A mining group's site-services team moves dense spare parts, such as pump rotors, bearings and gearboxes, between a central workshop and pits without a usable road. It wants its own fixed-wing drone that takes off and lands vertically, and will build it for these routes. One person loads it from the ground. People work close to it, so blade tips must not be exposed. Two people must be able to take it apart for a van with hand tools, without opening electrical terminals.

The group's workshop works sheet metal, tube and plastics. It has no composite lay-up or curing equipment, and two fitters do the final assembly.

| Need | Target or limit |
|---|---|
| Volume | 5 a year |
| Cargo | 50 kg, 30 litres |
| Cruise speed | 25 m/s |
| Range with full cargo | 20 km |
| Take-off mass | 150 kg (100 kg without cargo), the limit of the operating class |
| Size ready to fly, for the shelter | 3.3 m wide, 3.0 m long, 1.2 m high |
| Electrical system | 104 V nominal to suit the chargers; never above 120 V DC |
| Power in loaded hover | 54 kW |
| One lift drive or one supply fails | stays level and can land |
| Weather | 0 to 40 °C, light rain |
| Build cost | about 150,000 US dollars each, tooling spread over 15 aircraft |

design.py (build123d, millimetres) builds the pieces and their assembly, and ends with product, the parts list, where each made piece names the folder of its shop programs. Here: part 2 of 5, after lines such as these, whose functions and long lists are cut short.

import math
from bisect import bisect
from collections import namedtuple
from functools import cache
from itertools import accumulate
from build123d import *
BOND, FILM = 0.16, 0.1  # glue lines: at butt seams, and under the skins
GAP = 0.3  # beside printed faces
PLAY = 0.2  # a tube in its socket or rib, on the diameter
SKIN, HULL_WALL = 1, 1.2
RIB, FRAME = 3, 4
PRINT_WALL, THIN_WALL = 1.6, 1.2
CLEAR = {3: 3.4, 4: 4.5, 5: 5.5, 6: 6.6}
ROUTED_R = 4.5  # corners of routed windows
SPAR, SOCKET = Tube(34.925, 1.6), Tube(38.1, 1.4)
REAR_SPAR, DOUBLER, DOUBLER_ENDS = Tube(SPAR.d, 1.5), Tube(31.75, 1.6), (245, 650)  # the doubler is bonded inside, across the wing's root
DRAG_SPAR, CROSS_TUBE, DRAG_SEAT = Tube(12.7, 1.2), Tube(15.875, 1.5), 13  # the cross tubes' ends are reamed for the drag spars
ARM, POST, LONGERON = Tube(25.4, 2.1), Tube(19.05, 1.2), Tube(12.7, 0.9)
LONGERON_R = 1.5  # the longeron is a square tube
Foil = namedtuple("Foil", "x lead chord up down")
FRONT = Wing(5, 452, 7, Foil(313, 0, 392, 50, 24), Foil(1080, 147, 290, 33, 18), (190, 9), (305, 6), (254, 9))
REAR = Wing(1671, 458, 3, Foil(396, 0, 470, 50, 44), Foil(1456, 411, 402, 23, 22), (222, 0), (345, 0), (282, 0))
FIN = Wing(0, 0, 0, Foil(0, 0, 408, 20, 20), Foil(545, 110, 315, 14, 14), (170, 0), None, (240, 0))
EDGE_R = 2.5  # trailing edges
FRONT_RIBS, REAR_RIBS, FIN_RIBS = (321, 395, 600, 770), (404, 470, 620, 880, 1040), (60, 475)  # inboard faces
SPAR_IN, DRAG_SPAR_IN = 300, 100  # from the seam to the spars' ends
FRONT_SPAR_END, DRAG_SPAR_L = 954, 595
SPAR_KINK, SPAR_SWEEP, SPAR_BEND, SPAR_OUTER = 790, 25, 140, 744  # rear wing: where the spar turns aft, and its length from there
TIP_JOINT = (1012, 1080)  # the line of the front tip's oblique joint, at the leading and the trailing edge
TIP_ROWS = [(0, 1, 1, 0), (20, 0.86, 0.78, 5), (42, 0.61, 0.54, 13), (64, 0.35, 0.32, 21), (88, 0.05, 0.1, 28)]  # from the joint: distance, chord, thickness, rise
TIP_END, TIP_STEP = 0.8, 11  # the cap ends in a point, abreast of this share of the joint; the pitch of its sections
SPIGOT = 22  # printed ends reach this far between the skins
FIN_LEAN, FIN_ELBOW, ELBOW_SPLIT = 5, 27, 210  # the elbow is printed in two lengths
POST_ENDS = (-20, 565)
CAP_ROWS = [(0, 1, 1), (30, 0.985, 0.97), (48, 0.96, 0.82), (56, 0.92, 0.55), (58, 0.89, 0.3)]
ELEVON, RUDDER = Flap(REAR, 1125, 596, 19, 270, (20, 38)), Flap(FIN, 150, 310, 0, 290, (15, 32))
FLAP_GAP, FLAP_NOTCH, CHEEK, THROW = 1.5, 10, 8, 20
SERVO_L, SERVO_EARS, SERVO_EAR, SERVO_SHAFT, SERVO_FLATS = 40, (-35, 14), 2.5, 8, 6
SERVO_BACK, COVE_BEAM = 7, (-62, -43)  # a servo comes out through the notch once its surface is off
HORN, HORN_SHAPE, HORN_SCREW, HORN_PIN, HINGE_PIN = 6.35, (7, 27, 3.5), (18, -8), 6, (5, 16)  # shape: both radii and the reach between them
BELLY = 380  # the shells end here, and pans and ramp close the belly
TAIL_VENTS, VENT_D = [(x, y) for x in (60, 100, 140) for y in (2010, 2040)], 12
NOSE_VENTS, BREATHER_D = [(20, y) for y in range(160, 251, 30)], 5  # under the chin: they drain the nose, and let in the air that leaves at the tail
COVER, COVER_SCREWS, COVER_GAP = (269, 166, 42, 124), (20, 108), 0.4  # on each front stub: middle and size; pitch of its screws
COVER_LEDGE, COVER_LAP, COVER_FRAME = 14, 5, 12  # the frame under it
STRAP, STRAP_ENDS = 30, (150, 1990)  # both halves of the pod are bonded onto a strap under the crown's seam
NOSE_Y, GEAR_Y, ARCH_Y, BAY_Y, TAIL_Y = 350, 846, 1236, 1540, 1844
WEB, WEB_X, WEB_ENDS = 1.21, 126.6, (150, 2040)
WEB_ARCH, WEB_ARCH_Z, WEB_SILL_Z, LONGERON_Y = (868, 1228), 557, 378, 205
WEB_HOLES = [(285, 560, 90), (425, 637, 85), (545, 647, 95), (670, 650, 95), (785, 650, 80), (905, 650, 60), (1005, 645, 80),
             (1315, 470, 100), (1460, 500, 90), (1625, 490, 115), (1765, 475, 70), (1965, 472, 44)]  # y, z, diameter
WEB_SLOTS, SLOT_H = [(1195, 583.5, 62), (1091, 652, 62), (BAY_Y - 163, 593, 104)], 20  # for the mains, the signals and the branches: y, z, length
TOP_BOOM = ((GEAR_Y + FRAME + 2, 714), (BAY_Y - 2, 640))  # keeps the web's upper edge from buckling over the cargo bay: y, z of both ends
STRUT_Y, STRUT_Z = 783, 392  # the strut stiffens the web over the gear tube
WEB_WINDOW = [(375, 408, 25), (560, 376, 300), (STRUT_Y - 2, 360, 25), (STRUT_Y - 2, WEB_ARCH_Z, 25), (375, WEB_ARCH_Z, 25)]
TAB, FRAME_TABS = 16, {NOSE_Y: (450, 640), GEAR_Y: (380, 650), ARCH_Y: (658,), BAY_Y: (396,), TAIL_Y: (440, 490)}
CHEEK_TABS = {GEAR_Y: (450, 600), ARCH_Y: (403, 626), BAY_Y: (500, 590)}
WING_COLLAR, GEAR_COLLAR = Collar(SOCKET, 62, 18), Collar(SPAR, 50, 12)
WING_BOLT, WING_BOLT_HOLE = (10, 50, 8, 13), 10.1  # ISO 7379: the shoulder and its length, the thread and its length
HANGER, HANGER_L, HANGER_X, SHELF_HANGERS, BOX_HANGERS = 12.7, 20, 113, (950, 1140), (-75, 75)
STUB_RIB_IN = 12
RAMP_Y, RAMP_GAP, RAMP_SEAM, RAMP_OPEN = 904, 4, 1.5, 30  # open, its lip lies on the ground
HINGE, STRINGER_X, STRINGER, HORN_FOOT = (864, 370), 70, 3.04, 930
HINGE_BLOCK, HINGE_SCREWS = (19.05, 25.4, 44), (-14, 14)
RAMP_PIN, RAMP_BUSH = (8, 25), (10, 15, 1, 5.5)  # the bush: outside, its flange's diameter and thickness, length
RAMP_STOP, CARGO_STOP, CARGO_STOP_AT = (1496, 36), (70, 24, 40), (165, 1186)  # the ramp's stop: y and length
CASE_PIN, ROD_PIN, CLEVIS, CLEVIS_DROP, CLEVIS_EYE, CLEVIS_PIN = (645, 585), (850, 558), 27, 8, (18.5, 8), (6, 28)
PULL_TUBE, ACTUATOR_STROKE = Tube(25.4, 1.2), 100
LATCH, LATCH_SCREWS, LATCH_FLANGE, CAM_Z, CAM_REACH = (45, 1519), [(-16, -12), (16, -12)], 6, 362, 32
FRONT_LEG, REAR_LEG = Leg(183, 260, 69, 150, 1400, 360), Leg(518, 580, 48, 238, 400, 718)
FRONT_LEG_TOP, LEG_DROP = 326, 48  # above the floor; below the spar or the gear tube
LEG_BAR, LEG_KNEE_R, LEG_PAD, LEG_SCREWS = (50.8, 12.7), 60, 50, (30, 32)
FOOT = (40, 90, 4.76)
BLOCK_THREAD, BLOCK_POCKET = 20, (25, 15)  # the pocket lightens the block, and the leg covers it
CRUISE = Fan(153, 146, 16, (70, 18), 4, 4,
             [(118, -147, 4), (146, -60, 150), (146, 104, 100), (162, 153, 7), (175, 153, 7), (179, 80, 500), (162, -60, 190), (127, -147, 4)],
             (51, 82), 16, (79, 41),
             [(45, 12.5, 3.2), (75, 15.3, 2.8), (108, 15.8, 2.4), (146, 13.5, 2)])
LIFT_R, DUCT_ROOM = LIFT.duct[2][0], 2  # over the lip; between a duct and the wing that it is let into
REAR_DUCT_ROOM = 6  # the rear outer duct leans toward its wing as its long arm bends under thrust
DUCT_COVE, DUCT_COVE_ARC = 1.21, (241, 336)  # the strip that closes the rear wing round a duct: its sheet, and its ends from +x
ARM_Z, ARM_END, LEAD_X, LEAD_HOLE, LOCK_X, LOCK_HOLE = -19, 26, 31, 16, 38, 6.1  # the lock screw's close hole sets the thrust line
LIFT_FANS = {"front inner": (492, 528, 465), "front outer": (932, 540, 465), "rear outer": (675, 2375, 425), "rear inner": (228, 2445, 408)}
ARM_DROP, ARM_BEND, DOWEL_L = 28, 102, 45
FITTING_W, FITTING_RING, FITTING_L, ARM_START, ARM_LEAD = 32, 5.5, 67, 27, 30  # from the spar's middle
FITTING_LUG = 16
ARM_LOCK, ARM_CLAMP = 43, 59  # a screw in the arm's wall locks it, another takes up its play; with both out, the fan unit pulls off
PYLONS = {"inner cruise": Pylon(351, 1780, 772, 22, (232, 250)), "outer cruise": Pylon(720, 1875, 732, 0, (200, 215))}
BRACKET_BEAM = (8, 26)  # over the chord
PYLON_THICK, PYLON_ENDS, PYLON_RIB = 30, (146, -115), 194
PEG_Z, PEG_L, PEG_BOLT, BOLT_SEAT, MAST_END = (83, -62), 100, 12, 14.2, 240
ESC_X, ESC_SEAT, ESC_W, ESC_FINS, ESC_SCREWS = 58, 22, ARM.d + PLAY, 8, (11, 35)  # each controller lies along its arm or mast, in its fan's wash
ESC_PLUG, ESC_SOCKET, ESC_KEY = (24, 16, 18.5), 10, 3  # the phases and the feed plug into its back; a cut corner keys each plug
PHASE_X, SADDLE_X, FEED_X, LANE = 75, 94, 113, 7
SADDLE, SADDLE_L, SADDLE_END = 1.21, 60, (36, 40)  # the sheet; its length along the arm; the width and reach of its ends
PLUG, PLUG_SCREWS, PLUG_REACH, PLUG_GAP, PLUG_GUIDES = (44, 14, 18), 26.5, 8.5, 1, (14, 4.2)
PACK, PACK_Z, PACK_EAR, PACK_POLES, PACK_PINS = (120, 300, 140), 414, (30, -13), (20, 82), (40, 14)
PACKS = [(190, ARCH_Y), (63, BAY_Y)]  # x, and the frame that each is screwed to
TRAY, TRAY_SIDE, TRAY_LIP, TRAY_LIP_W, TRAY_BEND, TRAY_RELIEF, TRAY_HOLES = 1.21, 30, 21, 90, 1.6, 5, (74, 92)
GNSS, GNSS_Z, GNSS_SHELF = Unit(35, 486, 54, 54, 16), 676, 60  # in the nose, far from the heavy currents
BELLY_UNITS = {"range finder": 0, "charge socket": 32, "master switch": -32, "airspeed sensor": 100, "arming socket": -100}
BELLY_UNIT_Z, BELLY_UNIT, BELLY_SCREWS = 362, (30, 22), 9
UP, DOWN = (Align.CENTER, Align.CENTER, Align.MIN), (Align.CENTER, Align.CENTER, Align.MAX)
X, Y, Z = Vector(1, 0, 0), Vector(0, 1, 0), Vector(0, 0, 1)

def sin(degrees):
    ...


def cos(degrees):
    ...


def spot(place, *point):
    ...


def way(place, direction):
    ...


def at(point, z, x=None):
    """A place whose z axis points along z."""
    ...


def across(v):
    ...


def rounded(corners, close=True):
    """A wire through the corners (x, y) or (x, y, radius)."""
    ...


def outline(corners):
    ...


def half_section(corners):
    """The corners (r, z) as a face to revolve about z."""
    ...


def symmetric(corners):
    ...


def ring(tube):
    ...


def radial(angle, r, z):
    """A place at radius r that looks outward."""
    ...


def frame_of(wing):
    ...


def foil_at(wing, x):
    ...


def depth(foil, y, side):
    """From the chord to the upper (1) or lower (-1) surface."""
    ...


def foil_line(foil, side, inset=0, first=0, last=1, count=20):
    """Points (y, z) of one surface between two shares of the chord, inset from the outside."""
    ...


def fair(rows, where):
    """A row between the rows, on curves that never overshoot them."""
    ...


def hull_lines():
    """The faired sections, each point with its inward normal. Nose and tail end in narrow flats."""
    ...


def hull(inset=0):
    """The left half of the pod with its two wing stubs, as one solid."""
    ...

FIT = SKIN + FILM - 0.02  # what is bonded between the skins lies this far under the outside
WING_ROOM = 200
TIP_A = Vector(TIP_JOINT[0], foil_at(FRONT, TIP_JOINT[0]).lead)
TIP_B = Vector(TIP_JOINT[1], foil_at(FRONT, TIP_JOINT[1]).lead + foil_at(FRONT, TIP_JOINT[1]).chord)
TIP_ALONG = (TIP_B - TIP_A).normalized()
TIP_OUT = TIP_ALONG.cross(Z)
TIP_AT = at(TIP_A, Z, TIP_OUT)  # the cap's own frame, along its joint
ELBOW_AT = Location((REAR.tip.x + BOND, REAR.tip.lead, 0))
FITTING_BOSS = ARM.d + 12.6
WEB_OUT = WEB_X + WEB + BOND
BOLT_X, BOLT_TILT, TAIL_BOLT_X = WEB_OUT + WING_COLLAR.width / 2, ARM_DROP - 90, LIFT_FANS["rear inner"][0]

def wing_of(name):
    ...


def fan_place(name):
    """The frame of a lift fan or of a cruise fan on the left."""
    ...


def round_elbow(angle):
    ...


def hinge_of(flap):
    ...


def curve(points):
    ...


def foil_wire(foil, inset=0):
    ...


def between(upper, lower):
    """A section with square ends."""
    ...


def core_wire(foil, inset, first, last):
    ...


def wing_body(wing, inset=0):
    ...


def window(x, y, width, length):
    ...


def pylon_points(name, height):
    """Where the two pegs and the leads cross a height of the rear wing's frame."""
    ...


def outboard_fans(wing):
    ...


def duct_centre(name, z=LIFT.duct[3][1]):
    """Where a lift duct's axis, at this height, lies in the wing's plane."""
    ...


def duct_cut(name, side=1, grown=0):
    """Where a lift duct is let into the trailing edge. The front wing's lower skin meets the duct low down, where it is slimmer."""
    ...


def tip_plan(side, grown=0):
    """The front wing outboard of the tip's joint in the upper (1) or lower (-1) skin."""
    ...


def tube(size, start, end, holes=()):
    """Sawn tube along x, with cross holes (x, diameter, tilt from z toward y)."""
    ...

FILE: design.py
def spar_holes(wing):
    """The wing bolts' holes, and the dowel holes of arm fittings and leg block. The root's bolt lies near the neutral axis, where its hole costs little strength."""
    holes = [(BOLT_X, WING_BOLT_HOLE, BOLT_TILT), *((x, 6, ARM_DROP) for x in outboard_fans(wing))]
    return holes + [(TAIL_BOLT_X, WING_BOLT_HOLE, ARM_DROP), (REAR_LEG.x, 6, 0)] * (wing is REAR)


FRONT_SPAR_HOLES = [(x, d, tilt - ARM_DROP) for x, d, tilt in spar_holes(FRONT)]


@cache
def make_front_spar():
    """Drawn with its dowel holes upright."""
    return tube(SPAR, FRONT.root.x - SPAR_IN, FRONT_SPAR_END, FRONT_SPAR_HOLES)


def rear_spar_path():
    return [(REAR.root.x - SPAR_IN, 0), (SPAR_KINK, 0, SPAR_BEND), (SPAR_KINK + SPAR_OUTER * cos(SPAR_SWEEP), SPAR_OUTER * sin(SPAR_SWEEP))]


@cache
def make_rear_spar_left():
    path = rear_spar_path()
    with BuildPart() as spar:
        sweep(Plane.YZ.offset(path[0][0]) * ring(REAR_SPAR), rounded(path, False))
        for x, d, tilt in spar_holes(REAR):
            with Locations(Location((x, 0, 0), (-tilt, 0, 0))):
                Cylinder(d / 2, 2 * SPAR.d, mode=Mode.SUBTRACT)
    return spar.part


def make_rear_spar_right():
    return mirror(make_rear_spar_left(), Plane.YZ)


DOUBLER_HOLES = [(REAR_LEG.x, 6, 0)]


@cache
def make_spar_doubler():
    return tube(DOUBLER, *DOUBLER_ENDS, DOUBLER_HOLES)


@cache
def make_drag_spar():
    """The second spar of each wing; its root end sets the incidence."""
    return tube(DRAG_SPAR, 0, DRAG_SPAR_L)


@cache
def make_winglet_post():
    return tube(POST, *POST_ENDS)


def opening(foil, y0, y1):
    """A lightening hole and cable way between two places on the chord."""
    low, high = ([side * (depth(foil, y, side) - 8) for y in (y0, y1)] for side in (-1, 1))
    return outline([(y0, low[0], 4), (y1, low[1], 4), (y1, high[1], 4), (y0, high[0], 4)])


def rib_plate(edge, tubes, openings, plug=None):
    """A rib, flat: x along the chord. tubes: (place, diameter)."""
    with BuildPart() as plate:
        with BuildSketch():
            add(edge)
            for centre, d in tubes:
                with Locations(centre):
                    Circle((d + PLAY) / 2, mode=Mode.SUBTRACT)
            add(openings, mode=Mode.SUBTRACT)
            if plug:
                with Locations(plug):
                    RectangleRounded(PLUG[0] + 1, PLUG[1] + 1, 1.5, mode=Mode.SUBTRACT)
                    with GridLocations(2 * PLUG_SCREWS, 0, 2, 1):
                        Circle(CLEAR[3] / 2, mode=Mode.SUBTRACT)
        extrude(amount=RIB / 2, both=True)
    return plate.part


def rib(wing, x, *ways, last=0.86):
    """ways: the ends of its openings; last: the share of the chord where it stops."""
    inboard, outboard = foil_at(wing, x), foil_at(wing, x + RIB)
    foil = outboard._replace(chord=inboard.lead + inboard.chord - outboard.lead)
    edge = Face(between(*(foil_line(foil, side, FIT, 0.02, last, 12) for side in (1, -1))))
    openings = [opening(foil, *w) for w in ways]
    tubes = [(wing.spar, POST.d if wing is FIN else SPAR.d)]
    if wing is REAR and x > SPAR_KINK:  # the spar passes obliquely
        slope, tubes = sin(SPAR_SWEEP) / cos(SPAR_SWEEP), []
        with BuildSketch() as oval:
            with Locations((wing.spar[0] + (x + RIB / 2 - SPAR_KINK) * slope, wing.spar[1])):
                Ellipse((SPAR.d + PLAY) / 2 / cos(SPAR_SWEEP) + RIB / 2 * slope, (SPAR.d + PLAY) / 2)
        openings.append(oval.sketch.face())
    if wing is not FIN and x < wing.root.x - DRAG_SPAR_IN + DRAG_SPAR_L:
        tubes.append((wing.drag_spar, DRAG_SPAR.d))
    return rib_plate(edge, tubes, openings, wing.plug if x in (FRONT_RIBS[0], REAR_RIBS[0]) else None)


@cache
def make_front_rib_1():
    return rib(FRONT, FRONT_RIBS[0], (35, 95), (103, 163))


@cache
def make_front_rib_2():
    return rib(FRONT, FRONT_RIBS[1], (50, 163), (216, 291), last=0.81)


@cache
def make_front_rib_3():
    return rib(FRONT, FRONT_RIBS[2], (85, 163), (216, 291), last=0.77)


@cache
def make_front_rib_4():
    return rib(FRONT, FRONT_RIBS[3], (115, 163), (216, 291))


@cache
def make_rear_rib_1():
    return rib(REAR, REAR_RIBS[0], (35, 110), (118, 195))


@cache
def make_rear_rib_2():
    return rib(REAR, REAR_RIBS[1], (60, 195), (249, 330), (360, 410))


@cache
def make_rear_rib_3():
    return rib(REAR, REAR_RIBS[2], (120, 195), (246, 330), (359, 420))


@cache
def make_rear_rib_4():
    return rib(REAR, REAR_RIBS[3], (292, 331), (360, 440), (448, 535))


@cache
def make_rear_rib_5():
    return rib(REAR, REAR_RIBS[4], (370, 450), (458, 580))


@cache
def make_winglet_rib_1():
    return rib(FIN, FIN_RIBS[0], (55, 150), (190, 246), last=0.6)


@cache
def make_winglet_rib_2():
    return rib(FIN, FIN_RIBS[1], (190, 250), last=0.6)


def tip_wire(row, inset=0, first=0, last=1):
    """The front wing's section on the oblique joint, moved out from it, shrunk toward the cap's end and raised."""
    out, chord, thick, rise = row

    def moved(p, q):
        p, q = Vector(TIP_JOINT[0], *p), Vector(TIP_JOINT[1], *q)
        v = p + (q - p) * (((TIP_A - p).dot(TIP_OUT) + min(out, 0)) / (q - p).dot(TIP_OUT))
        return v + TIP_OUT * max(out, 0) + TIP_ALONG * ((1 - chord) * (TIP_A + (TIP_B - TIP_A) * TIP_END - v).dot(TIP_ALONG)) + Z * (v.Z * (thick - 1) + rise)
    upper, lower = ([moved(p, q) for p, q in zip(*(foil_line(foil_at(FRONT, x), side, inset, first, last, 12) for x in TIP_JOINT))] for side in (1, -1))
    if first:
        return between(upper, lower)
    return Wire([curve(upper), Edge.make_three_point_arc(upper[-1], (upper[-1] + lower[-1]) / 2 + TIP_ALONG * EDGE_R * thick, lower[-1]), curve(lower)])


@cache
def make_wing_tip_left():
    """A raked cap that starts as a point in the leading edge, and rises aft beside the outer duct."""
    inner, rows = FIT + PRINT_WALL, [(-4 * SPIGOT, 1, 1, 0), *TIP_ROWS]
    with BuildPart() as spigot:
        add(wing_body(FRONT, FIT + FILM))
        split(bisect_by=Plane(TIP_A + TIP_OUT, z_dir=-TIP_OUT))
        extrude(tip_plan(-1, SPIGOT), WING_ROOM, both=True, mode=Mode.INTERSECT)
    with BuildPart() as room:
        add(Solid.make_loft([tip_wire((out, 1, 1, 0), inner, 0.03, 0.77) for out in (-7 * SPIGOT, 2)]
                            + [tip_wire(row, 2.2 / row[2], 0.03, 0.77) for row in TIP_ROWS[1:3]], ruled=True))
        extrude(duct_cut("front outer", grown=PRINT_WALL), WING_ROOM, both=True, mode=Mode.SUBTRACT)
    with BuildPart() as outboard:
        for side in (1, -1):
            extrude(Plane.XY.offset(BOND) * tip_plan(side, -BOND), WING_ROOM, Z * side)
    with BuildPart() as tip:
        add(Solid.make_loft([tip_wire((out, *fair(rows, out))) for out in range(rows[0][0], rows[-1][0] + 1, TIP_STEP)]))
        add(outboard.part, mode=Mode.INTERSECT)
        add(spigot.part)
        add(room.part, mode=Mode.SUBTRACT)
        extrude(duct_cut("front outer"), WING_ROOM, both=True, mode=Mode.SUBTRACT)
    with BuildPart() as cap:
        with Locations(TIP_AT.inverse()):
            add(tip.part)
    return cap.part


def make_wing_tip_right():
    return mirror(make_wing_tip_left(), Plane.YZ)


@cache
def make_duct_cove_left():
    """A rolled strip, bonded between the skins. It closes the rear wing where the outer lift duct is let into it, but for a drain at each end."""
    centre, (first, last) = duct_centre("rear outer"), DUCT_COVE_ARC
    with BuildPart() as strip:
        with BuildSketch(Plane.XZ.rotated((0, 0, first))):
            with Locations((LIFT_R + REAR_DUCT_ROOM + DUCT_COVE / 2, 0)):
                Rectangle(DUCT_COVE, WING_ROOM)
        revolve(revolution_arc=last - first)
        add(Location(-centre) * wing_body(REAR, FIT), mode=Mode.INTERSECT)
    return strip.part


def make_duct_cove_right():
    return mirror(make_duct_cove_left(), Plane.YZ)


@cache
def elbow():
    """The wing's tip turned up into the winglet, with a spigot into each and sockets for spar and post."""
    turn, tip, fin = 90 + FIN_LEAN, REAR.tip._replace(x=0, lead=0), round_elbow(90 + FIN_LEAN)
    steps = [(round_elbow(turn * k / 5), Foil(*(a + (b - a) * k / 5 for a, b in zip(tip, FIN.root)))) for k in range(6)]
    inboard = lambda x: (f := foil_at(REAR, ELBOW_AT.position.X + x))._replace(x=x, lead=f.lead - REAR.tip.lead)
    inner = FIT + PRINT_WALL
    spar = at((0, REAR.spar[0] + (ELBOW_AT.position.X - SPAR_KINK) * sin(SPAR_SWEEP) / cos(SPAR_SWEEP) - REAR.tip.lead, 0), (cos(SPAR_SWEEP), sin(SPAR_SWEEP), 0))
    spar_end = spar * Location((0, 0, SPAR_OUTER + 1 - (ELBOW_AT.position.X - SPAR_KINK) / cos(SPAR_SWEEP)))
    post_end = fin * at((POST_ENDS[0] - 0.5, FIN.spar[0], 0), X, Y)
    with BuildPart() as room:
        add(Solid.make_loft([core_wire(inboard(-2 * SPIGOT - 1), inner, 0.06, 0.79), *(p * core_wire(f, inner, 0.06, 0.79) for p, f in steps),
                             fin * core_wire(foil_at(FIN, SPIGOT + 1), inner, 0.06, 0.79)], ruled=True))
        with Locations(spar_end * Location((0, 0, 3))):
            Cylinder(SPAR.d / 2 + 4, 4 * SPIGOT, align=DOWN, mode=Mode.SUBTRACT)
        with Locations(post_end * Location((0, 0, -4))):
            Box(POST.d + 5, 60, 3 * SPIGOT, align=UP, mode=Mode.SUBTRACT)
        with Locations((0, ELBOW_SPLIT, 0)):
            Box(WING_ROOM, 5, WING_ROOM, mode=Mode.SUBTRACT)
    with BuildPart() as bend:
        add(Solid.make_loft([p * foil_wire(f) for p, f in steps]))
        add(Solid.make_loft([core_wire(inboard(x), FIT, 0.03, 0.82) for x in (-2 * SPIGOT, 0.5)], ruled=True))
        add(fin * Solid.make_loft([core_wire(foil_at(FIN, x), FIT, 0.03, 0.82) for x in (-0.5, SPIGOT)], ruled=True))
        add(room.part, mode=Mode.SUBTRACT)
        with Locations(spar_end):
            Cylinder((SPAR.d + GAP) / 2, 5 * SPIGOT, align=DOWN, mode=Mode.SUBTRACT)
        with Locations(post_end):
            Cylinder((POST.d + GAP) / 2, 3 * SPIGOT, align=UP, mode=Mode.SUBTRACT)
    return bend.part


def elbow_length(side):
    with BuildPart() as length:
        add(elbow())
        split(bisect_by=Plane((0, ELBOW_SPLIT + side * FILM / 2, 0), z_dir=Y * side))
    return length.part


@cache
def make_elbow_front_left():
    return elbow_length(-1)


@cache
def make_elbow_rear_left():
    return elbow_length(1)


def make_elbow_front_right():
    return mirror(make_elbow_front_left(), Plane.YZ)


def make_elbow_rear_right():
    return mirror(make_elbow_rear_left(), Plane.YZ)


@cache
def make_winglet_cap():
    def row(out, chord, thick):
        f = foil_at(FIN, FIN.tip.x + BOND + out)
        return Foil(f.x, f.lead + f.chord * (1 - chord) * 0.7, f.chord * chord, f.up * thick, f.down * thick)
    with BuildPart() as room:
        add(Solid.make_loft([core_wire(foil_at(FIN, FIN.tip.x + x), FIT + PRINT_WALL, 0.06, 0.77) for x in (-SPIGOT - 1, CAP_ROWS[1][0] + 12)], ruled=True))
        with Locations((FIN.tip.x, FIN.spar[0], 0)):
            Box(2 * (POST_ENDS[1] - FIN.tip.x + 4), POST.d + 5, WING_ROOM, mode=Mode.SUBTRACT)
    with BuildPart() as cap:
        add(Solid.make_loft([foil_wire(row(*r)) for r in CAP_ROWS]))
        add(Solid.make_loft([core_wire(foil_at(FIN, FIN.tip.x + x), FIT, 0.03, 0.8) for x in (-SPIGOT, 1)], ruled=True))
        add(room.part, mode=Mode.SUBTRACT)
        with Locations(at((POST_ENDS[1] + 1, FIN.spar[0], 0), X)):
            Cylinder((POST.d + GAP) / 2, 3 * SPIGOT, align=DOWN, mode=Mode.SUBTRACT)
    return cap.part


def flap_wire(flap, x, inset=0, share=1):
    """A control surface's section, with a round nose about its hinge."""
    def under(y):
        p = spot(hinge_of(flap), x, y, 0)
        return foil_at(flap.wing, p.X), p.Y
    left = [f.lead + f.chord - y for f, y in (under(0), under(1))]
    chord = share * left[0] / (left[0] - left[1]) - EDGE_R
    upper, lower = ([Vector(x, y, side * (depth(*under(y), side) - inset)) for y in (0, chord / 2, chord)] for side in (1, -1))
    arc = Edge.make_three_point_arc
    return Wire([arc(*upper), arc(upper[2], (x, chord + EDGE_R, 0), lower[2]), arc(*lower), arc(lower[0], (x, lower[0].Z, 0), upper[0])])


def servo_drive(play=0):
    """The servo's output shaft across its two flats."""
    with BuildSketch() as drive:
        Circle((SERVO_SHAFT + play) / 2)
        Rectangle(2 * SERVO_SHAFT, SERVO_FLATS + play, mode=Mode.INTERSECT)
    return drive.sketch


def wedge(root, reach, tip):
    """Two circles on x, and their tangents."""
    taper = math.degrees(math.asin((root - tip) / reach))
    with BuildSketch() as lever:
        for x, r in ((0, root), (reach, tip)):
            with Locations((x, 0)):
                Circle(r)
        add(outline([(x + r * sin(taper), side * r * cos(taper)) for x, r, side in ((0, root, -1), (reach, tip, -1), (reach, tip, 1), (0, root, 1))]))
    return lever.sketch


def horn_outline(play=0):
    """Round the hinge line, pointing aft along x."""
    root, reach, tip = HORN_SHAPE
    return wedge(root + play, reach, tip + play)


def horn(bore, set_screw_=False):
    with BuildPart() as lever:
        with BuildSketch():
            add(horn_outline())
            add(bore, mode=Mode.SUBTRACT)
        extrude(amount=HORN)
        with Locations(at((HORN_SCREW[0], 0, HORN / 2), Y)):
            Hole(1.5)  # M3
        if set_screw_:
            with Locations(at((0, 0, HORN / 2), -Y)):
                Cylinder(1.5, 2 * HORN_SHAPE[0], align=UP, mode=Mode.SUBTRACT)  # M3
    return lever.part


@cache
def make_drive_horn():
    """A set screw on one flat of the servo's shaft takes up the play."""
    return horn(servo_drive(0.1), True)


@cache
def make_pivot_horn():
    return horn(Face(Wire.make_circle((HINGE_PIN[0] + 0.1) / 2)))


def horn_places(flap):
    """In the surface's frame: the drive horn, then the pivot horn; z points into the surface."""
    return at((0, 0, 0), X, Y), at((flap.span, 0, 0), -X, Y)


def horn_screws(flap):
    return [at((x, *HORN_SCREW), -Z, X) for x in (HORN / 2, flap.span - HORN / 2)]


def control_surface(flap):
    """It slides forward onto its two horns, and a screw holds each."""
    solid_end = 12
    with BuildPart() as surface:
        add(Solid.make_loft([flap_wire(flap, x) for x in (0, flap.span)], ruled=True))
        add(Solid.make_loft([flap_wire(flap, x, 1.2, 0.85) for x in (solid_end, flap.span - solid_end)], ruled=True), mode=Mode.SUBTRACT)
        with BuildSketch(*(Plane(p) for p in horn_places(flap))):
            add(horn_outline(GAP / 2))
            Rectangle(50, 50, align=(Align.MAX, Align.CENTER))
        extrude(amount=HORN + GAP / 2, mode=Mode.SUBTRACT)
        with Locations(*horn_screws(flap)):
            Box(HORN + GAP, HORN + GAP, 20, align=UP, mode=Mode.SUBTRACT)
            Cylinder(CLEAR[3] / 2, -HORN_SCREW[1], align=DOWN, mode=Mode.SUBTRACT)
        with Locations(at((flap.span / 2, 42, 0), X)):
            Cylinder(3.5, flap.span, mode=Mode.SUBTRACT)  # lets the powder out
    return surface.part


def cove(flap):
    """A box beam that closes the skins ahead of a control surface; its cheeks carry the servo and the hinge pin."""
    (front, back), ends, seen = COVE_BEAM, (-SERVO_BACK, flap.span + FLAP_GAP), hinge_of(flap).inverse()
    with BuildPart() as room:
        extrude(outline([(ends[0], front - 1), (ends[0] + 10, front - 1), (ends[0] + 10, front + PRINT_WALL), (ends[1] + 2 * CHEEK, front + PRINT_WALL),
                         (ends[1] + 2 * CHEEK, back - PRINT_WALL), (ends[0], back - PRINT_WALL)]), 50, both=True)
        add(seen * wing_body(flap.wing, FIT + 1.2), mode=Mode.INTERSECT)
    with BuildPart() as frame:
        extrude(outline([(ends[0] - CHEEK, 50), (ends[0] - CHEEK, front), (ends[1] + CHEEK, front), (ends[1] + CHEEK, 50),
                         (ends[1], 50), (ends[1], back), (ends[0], back), (ends[0], 50)]), 50, both=True)
        add(seen * wing_body(flap.wing, FIT), mode=Mode.INTERSECT)
        add(room.part, mode=Mode.SUBTRACT)
        with Locations(at((ends[1], 0, 0), -X)):
            Cylinder(HORN_SHAPE[0], FLAP_GAP - GAP, align=UP)
            Cylinder((HINGE_PIN[0] + PLAY) / 2, 3 * CHEEK, mode=Mode.SUBTRACT)
        with Locations((ends[0], sum(SERVO_EARS) / 2, 0)):
            Box(3 * CHEEK, SERVO_L + 2 * GAP, flap.servo[0] + 2 * GAP, mode=Mode.SUBTRACT)
        with Locations(*(at((ends[0], y, 0), X) for y in SERVO_EARS)):
            Cylinder(1.15, CHEEK, align=DOWN, mode=Mode.SUBTRACT)
    return frame.part


@cache
def make_elevon_left():
    return control_surface(ELEVON)


def make_elevon_right():
    return mirror(make_elevon_left(), Plane.YZ)


@cache
def make_elevon_cove_left():
    return cove(ELEVON)


def make_elevon_cove_right():
    return mirror(make_elevon_cove_left(), Plane.YZ)


@cache
def make_rudder():
    return control_surface(RUDDER)


@cache
def make_rudder_cove():
    return cove(RUDDER)


# ---------------------------------------------------------------- fan mounts and legs

def fitting_outline(spar):
    """A ring round the spar and a square boss for the arm, along +x. On the socket, a lug takes a wing bolt's thread."""
    with BuildSketch() as side:
        Circle(spar.d / 2 + FITTING_RING)
        Rectangle(FITTING_L, FITTING_BOSS, align=(Align.MIN, Align.CENTER))
        if spar is SOCKET:
            with Locations((0, WING_COLLAR.d / 4)):
                Rectangle(FITTING_LUG, WING_COLLAR.d / 2)
        fillet(side.vertices().filter_by(lambda v: abs(math.hypot(v.X, v.Y) - spar.d / 2 - FITTING_RING) < 0.01 and abs(v.Y) > 1), 7)
    return side.sketch


def fitting(spar):
    with BuildPart() as block:
        extrude(fitting_outline(spar), FITTING_W / 2, both=True)
        Hole((spar.d + PLAY) / 2)
        with Locations((ARM_LEAD, 0)):
            Hole(LEAD_HOLE / 2)
        with Locations(radial(0, FITTING_L, 0)):
            Cylinder((ARM.d + PLAY / 2) / 2, FITTING_L - ARM_START, align=DOWN, mode=Mode.SUBTRACT)
        with Locations(*(at((x, 0, 0), -Y) for x in (ARM_LOCK, ARM_CLAMP))):
            Cylinder(3, FITTING_BOSS, align=UP, mode=Mode.SUBTRACT)  # M6
        with Locations(radial(90, 0, 0)):
            if spar is SPAR:
                Cylinder(3, 2 * spar.d, mode=Mode.SUBTRACT)  # dowel
            else:
                Cylinder(WING_BOLT[2] / 2, spar.d, align=UP, mode=Mode.SUBTRACT)  # M8
                Cylinder(WING_BOLT_HOLE / 2, spar.d, align=DOWN, mode=Mode.SUBTRACT)
    return block.part


@cache
def make_arm_fitting():
    return fitting(SPAR)


@cache
def make_tail_fitting():
    return fitting(SOCKET)


def fitting_place(name):
    wing = wing_of(name)
    return frame_of(wing) * at((LIFT_FANS[name][0], *wing.spar), X, (0, cos(ARM_DROP), -sin(ARM_DROP)))


def arm_path(name):
    """An arm's corners (x, z) in its fan's frame, from the motor to the spar."""
    seen = fan_place(name).inverse() * fitting_place(name)
    start, down = spot(seen, ARM_START, 0, 0), way(seen, X)
    corner = start + down * ((ARM_Z - start.Z) / down.Z)
    return [(ARM_END, ARM_Z), (corner.X, ARM_Z, ARM_BEND), (start.X, start.Z)]


def motor_end_holes():
    """Tools for the end of an arm or mast: the locking screw's hole, and the leads' ways to the stator and to the controller.

    The way to the stator is open to the tube's end, like the one in the fitting: the leads are threaded first, and the tube slides home over them.
    """
    return [Solid.make_cylinder(LOCK_HOLE / 2, ARM.d, Plane((LOCK_X, 0, ARM_Z))), Solid.make_cylinder(LEAD_HOLE / 2, ARM.d, Plane((LEAD_X, 0, ARM_Z), z_dir=-Z)),
            *(Solid.make_cylinder(LEAD_HOLE / 2, 2 * ARM.d, Plane((x, -ARM.d, ARM_Z), z_dir=Y)) for x in (PHASE_X, FEED_X))]


def arm_lock(name):
    """In the fan's frame: where the lock screw's axis leaves the arm."""
    return fan_place(name).inverse() * fitting_place(name) * at((ARM_LOCK, -ARM.d / 2, 0), -Y)


def saddle_outline(back):
    """One end of the strap, and so much of its roll."""
    return outline(symmetric([(SADDLE_L / 2, -back), (SADDLE_L / 2, ESC_SOCKET), (SADDLE_END[0] / 2, SADDLE_END[1], 4)]))


@cache
def make_saddle():
    """A strap rolled round the far side of an arm and bonded there, where it covers the leads' holes; the controller is screwed between its ends."""
    r, reach = ESC_W / 2, SADDLE_END[1]
    with BuildPart() as saddle:
        with BuildSketch(Plane.YZ):
            for radius, mode in ((r + SADDLE, Mode.ADD), (r, Mode.SUBTRACT)):
                Circle(radius, mode=mode)
                Rectangle(reach, 2 * radius, align=(Align.MIN, Align.CENTER), mode=mode)
        extrude(amount=SADDLE_L / 2, both=True)
        extrude(saddle_outline(ARM.d), ARM.d, both=True, mode=Mode.INTERSECT)
        with Locations(*((side * ESC_SCREWS[0], ESC_SCREWS[1]) for side in (1, -1))):
            Hole(CLEAR[3] / 2)
    return saddle.part


def arm(name):
    with BuildPart() as bent:
        sweep(Plane(radial(0, ARM_END, ARM_Z)) * ring(ARM), Plane.XZ * rounded(arm_path(name), False))
        add(motor_end_holes(), mode=Mode.SUBTRACT)
        with Locations(fan_place(name).inverse() * fitting_place(name) * Location((ARM_LEAD, 0, 0))):
            Cylinder(LEAD_HOLE / 2, 2 * ARM.d, mode=Mode.SUBTRACT)
        with Locations(arm_lock(name)):
            Cylinder(LOCK_HOLE / 2, ARM.d / 2, mode=Mode.SUBTRACT)
    return bent.part


@cache
def make_front_inner_arm():
    return arm("front inner")


@cache
def make_front_outer_arm():
    return arm("front outer")


@cache
def make_rear_outer_arm():
    return arm("rear outer")


@cache
def make_rear_inner_arm():
    return arm("rear inner")


@cache
def make_mast():
    with BuildPart() as mast:
        extrude(Plane(radial(0, ARM_END, ARM_Z)) * ring(ARM), MAST_END - ARM_END)
        add(motor_end_holes(), mode=Mode.SUBTRACT)
    return mast.part


@cache
def make_peg():
    return tube(CROSS_TUBE, 0, PEG_L, [(PEG_BOLT, CLEAR[5], 0)])


def peg_places(name):
    """In the fan's frame; the cross bolt lies along a peg's z."""
    return [at((x, 0, z), Y, X) for x, z in zip(PYLONS[name].pegs, PEG_Z)]


def pylon(name, footing):
    """Streamlined strut between the duct and the footing, in the fan's frame."""
    (nose, tail), half, top, foot = PYLON_ENDS, PYLON_THICK / 2, 125, PYLONS[name].pegs[1] + 80
    widest = max(range(len(CRUISE.duct)), key=lambda k: CRUISE.duct[k][0])
    envelope = [(0, CRUISE.lip), *((c[0] + FILM, *c[1:]) for c in CRUISE.duct[widest - 1:]), (0, CRUISE.duct[-1][1] - 4)]
    profile = outline(symmetric([(2.5, tail, 2), (half, PEG_Z[1] - 20, 60), (half, nose - 28, 60), (5, nose, 5)]))
    with BuildPart() as strut:
        with BuildSketch(Plane((top, 0, 0), Y, X)):
            add(profile)
            offset(amount=-PRINT_WALL, mode=Mode.SUBTRACT)
            for z, long in ((ARM_Z, ARM.d + 4), (ARM_Z / 2 + PEG_Z[0] / 2, PRINT_WALL), *((z, CROSS_TUBE.d + 5) for z in PEG_Z)):
                with Locations((0, z)):
                    Rectangle(PYLON_THICK - PRINT_WALL, long)
        extrude(amount=foot - top)
        extrude(Plane((PYLON_RIB, 0, 0), Y, X) * profile, RIB)  # ties the walls together
        revolve(half_section(envelope), mode=Mode.SUBTRACT)
        add(fan_place(name).inverse() * Location((0, 0, 2 * GAP)) * footing, mode=Mode.SUBTRACT)
        with Locations(radial(0, MAST_END + 0.5, ARM_Z)):
            Cylinder((ARM.d + GAP) / 2, MAST_END, align=DOWN, mode=Mode.SUBTRACT)
            Cylinder(ARM.d / 2 - ARM.wall, foot, align=UP, mode=Mode.SUBTRACT)
        for peg in peg_places(name):
            with Locations(peg * at((-1, 0, 0), X)):
                Cylinder((CROSS_TUBE.d + GAP) / 2, foot, align=UP, mode=Mode.SUBTRACT)
            with Locations(peg * Location((PEG_BOLT, 0, 0))):
                Cylinder(CLEAR[5] / 2, 2 * PYLON_THICK, mode=Mode.SUBTRACT)
                with Locations(at((0, 0, BOLT_SEAT), Z), at((0, 0, -BOLT_SEAT), -Z)):
                    Cylinder(6, RIB, align=UP, mode=Mode.SUBTRACT)
    return strut.part


@cache
def make_inner_pylon_left():
    return pylon("inner cruise", hull())


@cache
def make_outer_pylon_left():
    return pylon("outer cruise", frame_of(REAR) * wing_body(REAR))


def make_inner_pylon_right():
    return mirror(make_inner_pylon_left(), Plane.XZ)


def make_outer_pylon_right():
    return mirror(make_outer_pylon_left(), Plane.XZ)


def bracket(name, x0, x1, tubes):
    """A beam on the rear wing's two tubes with a socket for each peg, in the wing's frame."""
    low, high = BRACKET_BEAM
    seen = frame_of(REAR).inverse() * fan_place(name)
    feet = [seen * peg * at((PEG_L, 0, 0), -X) for peg in peg_places(name)]
    *pegs, leads = pylon_points(name, (low + high) / 2)
    places = [REAR.spar[0], REAR.drag_spar[0], *(p.Y for p in pegs)]
    with BuildPart() as beam:
        with BuildSketch(Plane.YZ.offset(x0)):
            add(outline([(min(places), low), (max(places), low), (max(places), high), (min(places), high)]))
            for (y, z), size in zip((REAR.spar, REAR.drag_spar), tubes):
                with Locations((y, z)):
                    Circle(size.d / 2 + 5)
                    Rectangle(size.d + 6, high - z, align=(Align.CENTER, Align.MIN))
        extrude(amount=x1 - x0)
        for foot, p in zip(feet, pegs):
            add(Solid.make_box(x1 - min(p.X, x0), 22, high - low, Plane((min(p.X, x0), p.Y - 11, low))))
            with Locations(foot * Location((0, 0, -3))):
                Cylinder(12, max(high - foot.position.Z, 30) + 2, align=UP)
        with Locations(*feet):
            Cylinder((CROSS_TUBE.d + GAP) / 2, PEG_L, align=UP, mode=Mode.SUBTRACT)
        for (y, z), size in zip((REAR.spar, REAR.drag_spar), tubes):
            with Locations(at((x0, y, z), X)):
                Cylinder((size.d + GAP) / 2, WING_ROOM, mode=Mode.SUBTRACT)
        if x0 < leads.X < x1:
            with Locations(leads):
                Hole(10)
    return beam.part


@cache
def make_outer_bracket():
    x = PYLONS["outer cruise"].x
    return bracket("outer cruise", x - PYLON_THICK / 2, x + PYLON_THICK / 2, (SPAR, DRAG_SPAR))


@cache
def make_inner_bracket_left():
    x = LIFT_FANS["rear inner"][0] + FITTING_W / 2 + 2
    return bracket("inner cruise", x, x + 26, (SOCKET, CROSS_TUBE))

def make_inner_bracket_right():
    return mirror(make_inner_bracket_left(), Plane.YZ)


GEAR_TUBE = (GEAR_Y - BOND - LEG_BAR[0] / 2, FRONT_LEG_TOP + LEG_DROP)


def leg_place(leg):
    """The middle of the pad that a leg is bolted under."""
    if leg is FRONT_LEG:
        return Location((leg.x, GEAR_TUBE[0], FRONT_LEG_TOP))
    return Location(spot(frame_of(REAR), leg.x, *REAR.spar) - Z * LEG_DROP)


def leg_path(leg):
    """The bar's middle line (x, z), from the pad."""
    top, mid = leg_place(leg).position.Z, -LEG_BAR[1] / 2
    knee, sweep_z = leg.knee - leg.x, leg.sweep_z - top
    return [(-LEG_PAD / 2, mid), (knee, mid, LEG_KNEE_R), (knee + (mid - sweep_z) * cos(leg.lean) / sin(leg.lean), sweep_z, leg.sweep_r), (leg.foot - leg.x, 2 - top)]


def leg_bar(leg):
    path = leg_path(leg)
    with BuildPart() as bar:
        with BuildSketch(Plane.YZ.offset(path[0][0])):
            Rectangle(*LEG_BAR, align=(Align.CENTER, Align.MAX))
        sweep(path=Plane.XZ * rounded(path, False))
        with GridLocations(*LEG_SCREWS, 2, 2):
            Cylinder(CLEAR[6] / 2, LEG_BAR[1], align=DOWN, mode=Mode.SUBTRACT)
    return bar.part


@cache
def make_front_leg():
    return leg_bar(FRONT_LEG)


@cache
def make_rear_leg():
    return leg_bar(REAR_LEG)


@cache
def make_foot():
    with BuildPart() as foot:
        with BuildSketch():
            RectangleRounded(*FOOT[:2], 4)
            Rectangle(LEG_BAR[1] + 1.5, LEG_BAR[0] + PLAY, mode=Mode.SUBTRACT)
        extrude(amount=FOOT[2])
    return foot.part


def block_outline():
    half, r = LEG_BAR[0] / 2, SPAR.d / 2 + FITTING_RING
    return outline(symmetric([(half, 0), (half, LEG_DROP + r, r)]))


def block_dowel():
    return Location((0, 0, LEG_DROP), (-REAR.incidence, 0, 0))


@cache
def make_leg_block():
    """Bonded and dowelled on the rear spar or the gear tube, over a pad with four M6."""
    with BuildPart() as block:
        extrude(Plane.YZ * block_outline(), LEG_PAD / 2, both=True)
        with GridLocations(*LEG_SCREWS, 2, 2):
            Cylinder(3, BLOCK_THREAD, align=UP, mode=Mode.SUBTRACT)
        Cylinder(BLOCK_POCKET[0] / 2, BLOCK_POCKET[1], align=UP, mode=Mode.SUBTRACT)
        with Locations((0, 0, BLOCK_POCKET[1])):
            Cone(BLOCK_POCKET[0] / 2, 0, 0.3 * BLOCK_POCKET[0], align=UP, mode=Mode.SUBTRACT)
        with Locations(at((0, 0, LEG_DROP), X)):
            Cylinder((SPAR.d + PLAY) / 2, LEG_PAD, mode=Mode.SUBTRACT)
        with Locations(block_dowel() * Location((0, 0, -DOWEL_L / 2 - 2))):
            Cylinder(3, 2 * DOWEL_L, align=UP, mode=Mode.SUBTRACT)
    return block.part


GEAR_HOLES = [(side * FRONT_LEG.x, 6, 0) for side in (1, -1)]


def make_gear_tube():
    """Joins the two front legs."""
    return tube(SPAR, -FRONT_LEG.x - LEG_PAD / 2, FRONT_LEG.x + LEG_PAD / 2, GEAR_HOLES)


# ---------------------------------------------------------------- pod

def cut_box(x0, x1, y0, y1, z0, z1):
    return Solid.make_box(x1 - x0, y1 - y0, z1 - z0, Plane((x0, y0, z0)))


@cache
def hull_wall():
    with BuildPart() as wall:
        add(hull())
        add(hull(HULL_WALL), mode=Mode.SUBTRACT)
    return wall.part


SHELL_SEAM = ARCH_Y + FRAME / 2  # each side is formed in two lengths, which meet on the arch cheeks
SHELLS = {FRONT: (-100, SHELL_SEAM - BOND / 2), REAR: (SHELL_SEAM + BOND / 2, 2300)}


def shell_holes(wing):
    """Drilled after forming: a point on the skin, the drill's direction, its diameter and its reach to each side."""
    pylon_frame, arm_frame, frame = fan_place("inner cruise"), fitting_place("rear inner"), frame_of(wing)
    bolt = frame * Location((BOLT_X, *wing.spar), (-BOLT_TILT, 0, 0))
    holes = [(spot(bolt, 0, 0, -80), way(bolt, Z), 19, 48)]
    if wing is FRONT:
        holes += [(Vector(x, y, BELLY + 20), Z, BREATHER_D, 28) for x, y in NOSE_VENTS]
    else:
        holes += [(spot(pylon_frame, x, 0, z), way(pylon_frame, X), 19, 28) for x, z in zip((270, 305, 295), (*PEG_Z, ARM_Z))]
        holes.append((spot(arm_frame, 105, 0, 0), -way(arm_frame, X), 28, 45))
        holes += [(spot(arm_frame, x, -45, 0), way(arm_frame, Y), d, 28) for x, d in ((0, 19), (ARM_LOCK, 12), (ARM_CLAMP, 8))]
        holes += [(Vector(x, y, spot(frame, 0, y - REAR.y, -35).Z), Z, VENT_D, 28) for x, y in TAIL_VENTS]
    return holes


def cover_outline(grown=0):
    x, y, width, length = COVER
    return Location((x, y)) * outline(symmetric([(width / 2 + grown, side * (length / 2 + grown), ROUTED_R + grown) for side in (-1, 1)]))


def over_stub(face):
    """The room over the stub's upper side, within an outline."""
    return Solid.extrude(Location((0, 0, FRONT.z)) * face, Z * 100)


@cache
def pod_shell(wing):
    with BuildPart() as shell:
        add(hull_wall())
        add(cut_box(-10, wing.root.x, *SHELLS[wing], BELLY, 900), mode=Mode.INTERSECT)
        for point, direction, d, reach in shell_holes(wing):
            with Locations(at(point, direction)):
                Cylinder(d / 2, 2 * reach, mode=Mode.SUBTRACT)
        if wing is FRONT:
            add(over_stub(cover_outline()), mode=Mode.SUBTRACT)
    return shell.part


def make_front_shell_left():
    return pod_shell(FRONT)


def make_front_shell_right():
    return mirror(pod_shell(FRONT), Plane.YZ)


def make_rear_shell_left():
    return pod_shell(REAR)


def make_rear_shell_right():
    return mirror(pod_shell(REAR), Plane.YZ)


@cache
def cover_screws():
    """On the left cover, square to the skin."""
    x, y = COVER[:2]
    skin_ = hull().faces().sort_by(SortBy.AREA)[-1]
    hits = [max(skin_.find_intersection_points(Axis((x + u * COVER_SCREWS[0] / 2, y + v * COVER_SCREWS[1] / 2, 0), Z)), key=lambda hit: hit[0].Z)
            for u in (1, -1) for v in (1, -1)]
    return [at(point, normal) for point, normal in hits]


@cache
def make_stub_cover_left():
    """Lies flush in the front stub, over the socket and the root connector's leads."""
    with BuildPart() as cover:
        add(over_stub(cover_outline(-COVER_GAP)))
        add(hull(), mode=Mode.INTERSECT)
        add(hull(HULL_WALL), mode=Mode.SUBTRACT)
        with Locations(*cover_screws()):
            Cylinder(1.6, 4 * HULL_WALL, mode=Mode.SUBTRACT)
    return cover.part


def make_stub_cover_right():
    return mirror(make_stub_cover_left(), Plane.YZ)


@cache
def make_cover_frame_left():
    """Bonded to the stub rib and under the cover's opening; it ties the two together round the opening, and takes the cover's screws."""
    x, y, width, length = COVER
    top, half = HULL_WALL + FILM, length / 2 + COVER_LAP
    edge = outline(rectangle(x - width / 2 - COVER_LAP, FRONT.root.x - STUB_RIB_IN - BOND, y - half, y + half))
    with BuildPart() as frame:
        add(over_stub(edge))
        add(hull(top), mode=Mode.INTERSECT)
        add(Location((0, 0, -COVER_FRAME)) * hull(top), mode=Mode.SUBTRACT)
        extrude(window(x, y, width - 6, length - 2 * COVER_LEDGE), 2 * FRONT.z, mode=Mode.SUBTRACT)
        with Locations(*cover_screws()):
            Cylinder(1.15, 2 * COVER_FRAME, align=DOWN, mode=Mode.SUBTRACT)
    return frame.part


def make_cover_frame_right():
    return mirror(make_cover_frame_left(), Plane.YZ)


STRAPS = {FRONT: (STRAP_ENDS[0], SHELL_SEAM - BOND / 2), REAR: (SHELL_SEAM + BOND / 2, STRAP_ENDS[1])}
STRAP_TOP, STRAP_UNDER = HULL_WALL + FILM, HULL_WALL + FILM + SKIN


def crown_strap(wing):
    with BuildPart() as strap:
        add(cut_box(-10, STRAP / 2, *STRAPS[wing], FRONT.z, 900))
        add(hull(STRAP_TOP), mode=Mode.INTERSECT)
        add(Location((0, 0, -SKIN)) * hull(STRAP_TOP), mode=Mode.SUBTRACT)
        mirror(about=Plane.YZ)
    return strap.part


def make_front_strap():
    return crown_strap(FRONT)


def make_rear_strap():
    return crown_strap(REAR)


def pan_cuts(name):
    """What the router takes out of a belly pan, seen from above."""
    if name == "front":
        legs = [window(side * FRONT_LEG.x, GEAR_TUBE[0], LEG_PAD + 5, LEG_BAR[0] + 5) for side in (1, -1)]
        return legs + [window(x, GEAR_Y + FRAME + BELLY_UNIT[1] / 2, 26, 18) for x in BELLY_UNITS.values()]
    return [window(side * LATCH[0], LATCH[1], 15, 15) for side in (1, -1)] if name == "ramp" else []


PANS = {"front": (0, RAMP_Y - RAMP_GAP), "ramp": (RAMP_Y, BAY_Y - RAMP_GAP), "rear": (BAY_Y - 1, 2000)}


def pan(name):
    with BuildPart() as belly:
        add(hull_wall())
        add(cut_box(-10, 400, *PANS[name], 0, BELLY - (RAMP_SEAM if name == "ramp" else BOND)), mode=Mode.INTERSECT)
        mirror(about=Plane.YZ)
        for cut in pan_cuts(name):
            extrude(cut, BELLY, mode=Mode.SUBTRACT)
    return belly.part


def make_front_pan():
    return pan("front")


def make_ramp_skin():
    return pan("ramp")


def make_rear_pan():
    return pan("rear")


def hull_inside(axis, face, thick, under=HULL_WALL):
    """Where a plate square to X or Y meets the inside of the hull, less the glue line: the crossings of each of the hull's lines."""
    grid = [[p + n * (under + FILM + abs(n.dot(axis)) * thick / 2) for p, n in line] for line in hull_lines()]
    gap = lambda p: p.dot(axis) - face - thick / 2
    lines = grid if axis is X else zip(*grid)
    return [[a + (b - a) * (gap(a) / (gap(a) - gap(b))) for a, b in zip(line, line[1:]) if gap(a) * gap(b) < 0] for line in lines]


def frame_edge(y, under=HULL_WALL):
    """The hull's inside (x, z) at a frame."""
    half = [Vector(p.X, p.Z) for (p,) in hull_inside(Y, y, FRAME, under)]
    return Face(Wire([Edge.make_spline(half), Edge.make_spline([across(p) for p in half])]))


def frame_plate(y, openings, holes=(), cheek=False):
    """A frame between the webs, or the cheek outside one; flat: x across, y upward. openings and holes are those of the left half."""
    sides, far = (1,) if cheek else (1, -1), 1000
    with BuildSketch() as for_strap:
        add(outline(rectangle(-STRAP / 2 - 1, STRAP / 2 + 1, FRONT.z, far)))
        add(frame_edge(y, STRAP_UNDER + 0.5), mode=Mode.SUBTRACT)
    with BuildPart() as plate:
        with BuildSketch():
            add(frame_edge(y))
            add(for_strap.sketch, mode=Mode.SUBTRACT)
            add(outline(rectangle(*((WEB_OUT, far) if cheek else (BOND - WEB_X, WEB_X - BOND)), 0, far)), mode=Mode.INTERSECT)
            for corners in openings:
                add([outline(symmetric(corners[1:]))] if corners[0] == (0, 0) else [outline([(side * c[0], *c[1:]) for c in corners]) for side in sides], mode=Mode.SUBTRACT)
            with Locations(*((side * (WEB_X + WEB / 2 + (BOND if cheek else -BOND)), z) for side in sides for z in (CHEEK_TABS if cheek else FRAME_TABS)[y])):
                Rectangle(WEB + 2 * BOND, TAB)
            for x, z, d in holes:
                with Locations(*{(side * x, z) for side in sides}):
                    Circle(d / 2, mode=Mode.SUBTRACT)
        extrude(amount=FRAME)
    return plate.part


def rectangle(x0, x1, z0, z1, r=None):
    return [(x, z, r) if r else (x, z) for x, z in ((x0, z0), (x1, z0), (x1, z1), (x0, z1))]


def centred(*corners):
    """The left half of an opening that lies across the middle."""
    return [(0, 0), *corners]


HINGE_X = STRINGER_X - STRINGER / 2 - RAMP_BUSH[2] - PLAY - HINGE_BLOCK[0] / 2
BOOM_FROM, BOOM_TO = (Vector(WEB_OUT + LONGERON.d / 2, *end) for end in TOP_BOOM)
ANCHOR = (CASE_PIN[0] - CLEVIS * cos(CLEVIS_DROP), CASE_PIN[1] + CLEVIS * sin(CLEVIS_DROP))
CRANK = (ROD_PIN[0] + CLEVIS * cos(CLEVIS_DROP), ROD_PIN[1] + CLEVIS * sin(CLEVIS_DROP))


def ear_holes(x):
    return [(x + side * PACK_EAR[0], PACK_Z + PACK_EAR[1], CLEAR[5]) for side in (1, -1)]


def pin_holes(x):
    return [(x + side * PACK_PINS[0], PACK_Z + PACK_PINS[1], 8.4) for side in (1, -1)]


def make_nose_frame():
    return frame_plate(NOSE_Y, [centred((104, 405, 40), (104, 690, 50))])


def make_gear_frame():
    holes = [(HINGE_X, HINGE[1] + z, CLEAR[5]) for z in HINGE_SCREWS]
    holes += [(x + side * BELLY_SCREWS, BELLY_UNIT_Z, CLEAR[3]) for x in BELLY_UNITS.values() if x >= 0 for side in (1, -1) if x or side > 0]
    return frame_plate(GEAR_Y, [centred((102, 402, 25), (102, 708, 40))], holes)


@cache
def make_gear_cheek():
    notch = rectangle(WEB_X, WEB_OUT + LONGERON.d + BOND, WEB_ARCH_Z - BOND, WEB_ARCH_Z + LONGERON.d + BOND)
    return frame_plate(GEAR_Y, [[(153, 385, 15), (252, 395, 30), (252, 595, 60), (200, 676, 30), (153, 696, 10)], notch], cheek=True)


def make_arch_frame():
    """A lintel under the rear shells' front edge."""
    return frame_plate(ARCH_Y, [centred((200, 0), (200, 645), (104, 645), (104, 676, 20))])


@cache
def make_arch_cheek():
    """Its ledge carries a side pack."""
    x, ledge = PACKS[0][0], PACK_Z - TRAY_LIP
    side = x + PACK[0] / 2 + 2
    bay = [(WEB_X, PACK_Z - 1), (side, PACK_Z - 1), (side, 570, 20), (215, 614, 20), (WEB_X, 614)]
    boom = (BOOM_FROM + (BOOM_TO - BOOM_FROM) * ((SHELL_SEAM - BOOM_FROM.Y) / (BOOM_TO.Y - BOOM_FROM.Y))).Z
    notch = rectangle(WEB_X, WEB_OUT + LONGERON.d + BOND, boom - LONGERON.d / 2 - 0.5, boom + LONGERON.d / 2 + 0.5)
    return frame_plate(ARCH_Y, [bay, notch, rectangle(WEB_X, 400, 0, ledge), [(150, 632, 6), (205, 632, 6), (150, 662, 6)]], ear_holes(x), cheek=True)


def make_bay_frame():
    """The sill under the rear packs; the latches' cams turn into its slots."""
    latch_slot = rectangle(LATCH[0] - CAM_REACH + 3, LATCH[0] + 9, CAM_Z, CAM_Z + 4)
    return frame_plate(BAY_Y, [centred((200, PACK_Z - 1), (200, 900)), latch_slot], ear_holes(PACKS[1][0]))


@cache
def make_bay_cheek():
    return frame_plate(BAY_Y, [rectangle(146, 250, 450, 546, 20), [(140, 566, 6), (205, 566, 8), (195, 606, 8), (140, 606, 6)]], pin_holes(PACKS[0][0]), cheek=True)


def make_tail_frame():
    return frame_plate(TAIL_Y, [centred((104, 448, 15), (104, 520, 25))], pin_holes(PACKS[1][0]))


def hull_edge(x, thick, places, local=Location()):
    """The hull's inside where a plate stands square to x, through points at these places along y."""
    pairs = [[spot(local, p) for p in (pair[0], pair[-1])] for pair in hull_inside(X, x, thick) if pair]
    upper, lower = (sorted((p.Y, p.Z) for p in side if places[0] - 80 < p.Y < places[-1] + 60) for side in zip(*pairs))
    return Face(between(*([(y, *fair(side, y)) for y in places] for side in (upper, lower))))


def tube_places():
    """Where the sockets, the cross tubes, the gear tube and the actuator's anchor pass the webs: y, z and the tube."""
    places = [(spot(frame_of(w), 0, *p), size) for w in (FRONT, REAR) for p, size in ((w.spar, SOCKET), (w.drag_spar, CROSS_TUBE))]
    return [(p.Y, p.Z, size) for p, size in places] + [(*GEAR_TUBE, SPAR), (*ANCHOR, PULL_TUBE)]


@cache
def make_web():
    """Flat: x aft, y upward. Its edges are bonded to the hull; over the cargo bay a longeron and a boom are its flanges."""
    (nose, tail), (front, rear) = WEB_ENDS, WEB_ARCH
    with BuildPart() as plate:
        with BuildSketch():
            add(hull_edge(WEB_X, WEB, range(nose, tail + 1, 15)))
            add([outline([(front, 0), (BAY_Y, 0), (BAY_Y, WEB_SILL_Z, 3), (rear, WEB_SILL_Z, 6), (rear, WEB_ARCH_Z, 12), (front, WEB_ARCH_Z, 12)]),
                 outline([(nose - 10, 470), (NOSE_Y - 40, 760), (nose - 10, 760)]), outline(WEB_WINDOW)], mode=Mode.SUBTRACT)
            for y, z, d in WEB_HOLES + [(y, z, size.d + PLAY) for y, z, size in tube_places()]:
                with Locations((y, z)):
                    Circle(d / 2, mode=Mode.SUBTRACT)
            for y, z, long in WEB_SLOTS:
                with Locations((y, z)):
                    SlotOverall(long, SLOT_H, mode=Mode.SUBTRACT)
            with Locations(*((y + FRAME / 2, z) for tabs in (FRAME_TABS, CHEEK_TABS) for y in tabs for z in tabs[y])):
                Rectangle(FRAME + PLAY, TAB + PLAY, mode=Mode.SUBTRACT)
            with Locations((GNSS.y, GNSS_Z + RIB / 2)):
                Rectangle(TAB + PLAY, RIB + PLAY, mode=Mode.SUBTRACT)
        extrude(amount=WEB / 2, both=True)
    return plate.part


def square_tube(length):
    with BuildPart() as stiffener:
        with BuildSketch(Plane.YZ):
            RectangleRounded(LONGERON.d, LONGERON.d, LONGERON_R)
            offset(amount=-LONGERON.wall, mode=Mode.SUBTRACT)
        extrude(amount=length)
    return stiffener.part


@cache
def make_longeron():
    return square_tube(BAY_Y - BOND - LONGERON_Y)


@cache
def make_top_boom():
    return square_tube(round((BOOM_TO - BOOM_FROM).length))


@cache
def make_ramp_stop():
    """The actuator draws the floor up against it, loaded or empty, so that the latches' cams meet their slots."""
    return square_tube(RAMP_STOP[1])


@cache
def make_gear_strut():
    return square_tube(WEB_ARCH_Z - BOND - STRUT_Z)


def collar_bore(collar):
    return (collar.tube.d + PLAY) / 2


@cache
def make_wing_collar():
    """Bonded on a socket and to a web; the wing bolt's shoulder passes the spar's torque to it."""
    with BuildPart() as collar:
        add(bush(2 * collar_bore(WING_COLLAR), WING_COLLAR.d, 0, WING_COLLAR.width))
        with Locations(radial(0, 0, WING_COLLAR.width / 2)):
            Cylinder(WING_BOLT[2] / 2, WING_COLLAR.d, align=UP, mode=Mode.SUBTRACT)  # M8
            Cylinder(WING_BOLT_HOLE / 2, WING_COLLAR.d, align=DOWN, mode=Mode.SUBTRACT)
    return collar.part


@cache
def make_gear_collar():
    return bush(2 * collar_bore(GEAR_COLLAR), GEAR_COLLAR.d, 0, GEAR_COLLAR.width)


@cache
def make_hanger():
    """Bonded to a web by its end at x = 0; the avionics shelf or the power box is screwed under it."""
    with BuildPart() as hanger:
        Box(HANGER_L, HANGER, HANGER, align=(Align.MIN, Align.CENTER, Align.MIN))
        with Locations((WEB_X - BOND - HANGER_X, 0, 0)):
            Hole(2)  # M4
    return hanger.part


def stub_rib(wing, ends, way_):
    """A rib inside the hull, on a wing's socket and cross tube."""
    places = [ends[0] + (ends[1] - ends[0]) * (k / 20) ** 1.5 for k in range(21)]
    edge = hull_edge(wing.root.x - STUB_RIB_IN, RIB, places, frame_of(wing).inverse())
    return rib_plate(edge, [(wing.spar, SOCKET.d), (wing.drag_spar, CROSS_TUBE.d)], [outline(way_)], wing.plug)


@cache
def make_front_stub_rib():
    return stub_rib(FRONT, (20, 335), rectangle(55, 155, -12, 32, 12))


@cache
def make_rear_stub_rib():
    return stub_rib(REAR, (20, 400), rectangle(55, 185, -26, 30, 14))


def socket_half(wing):
    return wing.root.x - STUB_RIB_IN + RIB + 4


def socket_holes(wing):
    return [(side * x, d, tilt) for x, d, tilt in spar_holes(wing) if d == WING_BOLT_HOLE for side in (1, -1)]


def make_front_socket():
    """Takes both spars."""
    return tube(SOCKET, -socket_half(FRONT), socket_half(FRONT), socket_holes(FRONT))


def make_rear_socket():
    return tube(SOCKET, -socket_half(REAR), socket_half(REAR), socket_holes(REAR))


def cross_tube(wing):
    half = socket_half(wing)
    with BuildPart() as reamed:
        add(tube(CROSS_TUBE, -half, half))
        with Locations(at((half, 0, 0), X), at((-half, 0, 0), -X)):
            CounterSinkHole(DRAG_SEAT / 2, DRAG_SEAT / 2 + 0.75, DRAG_SPAR_IN, 90)
    return reamed.part


def make_front_cross_tube():
    return cross_tube(FRONT)


def make_rear_cross_tube():
    return cross_tube(REAR)
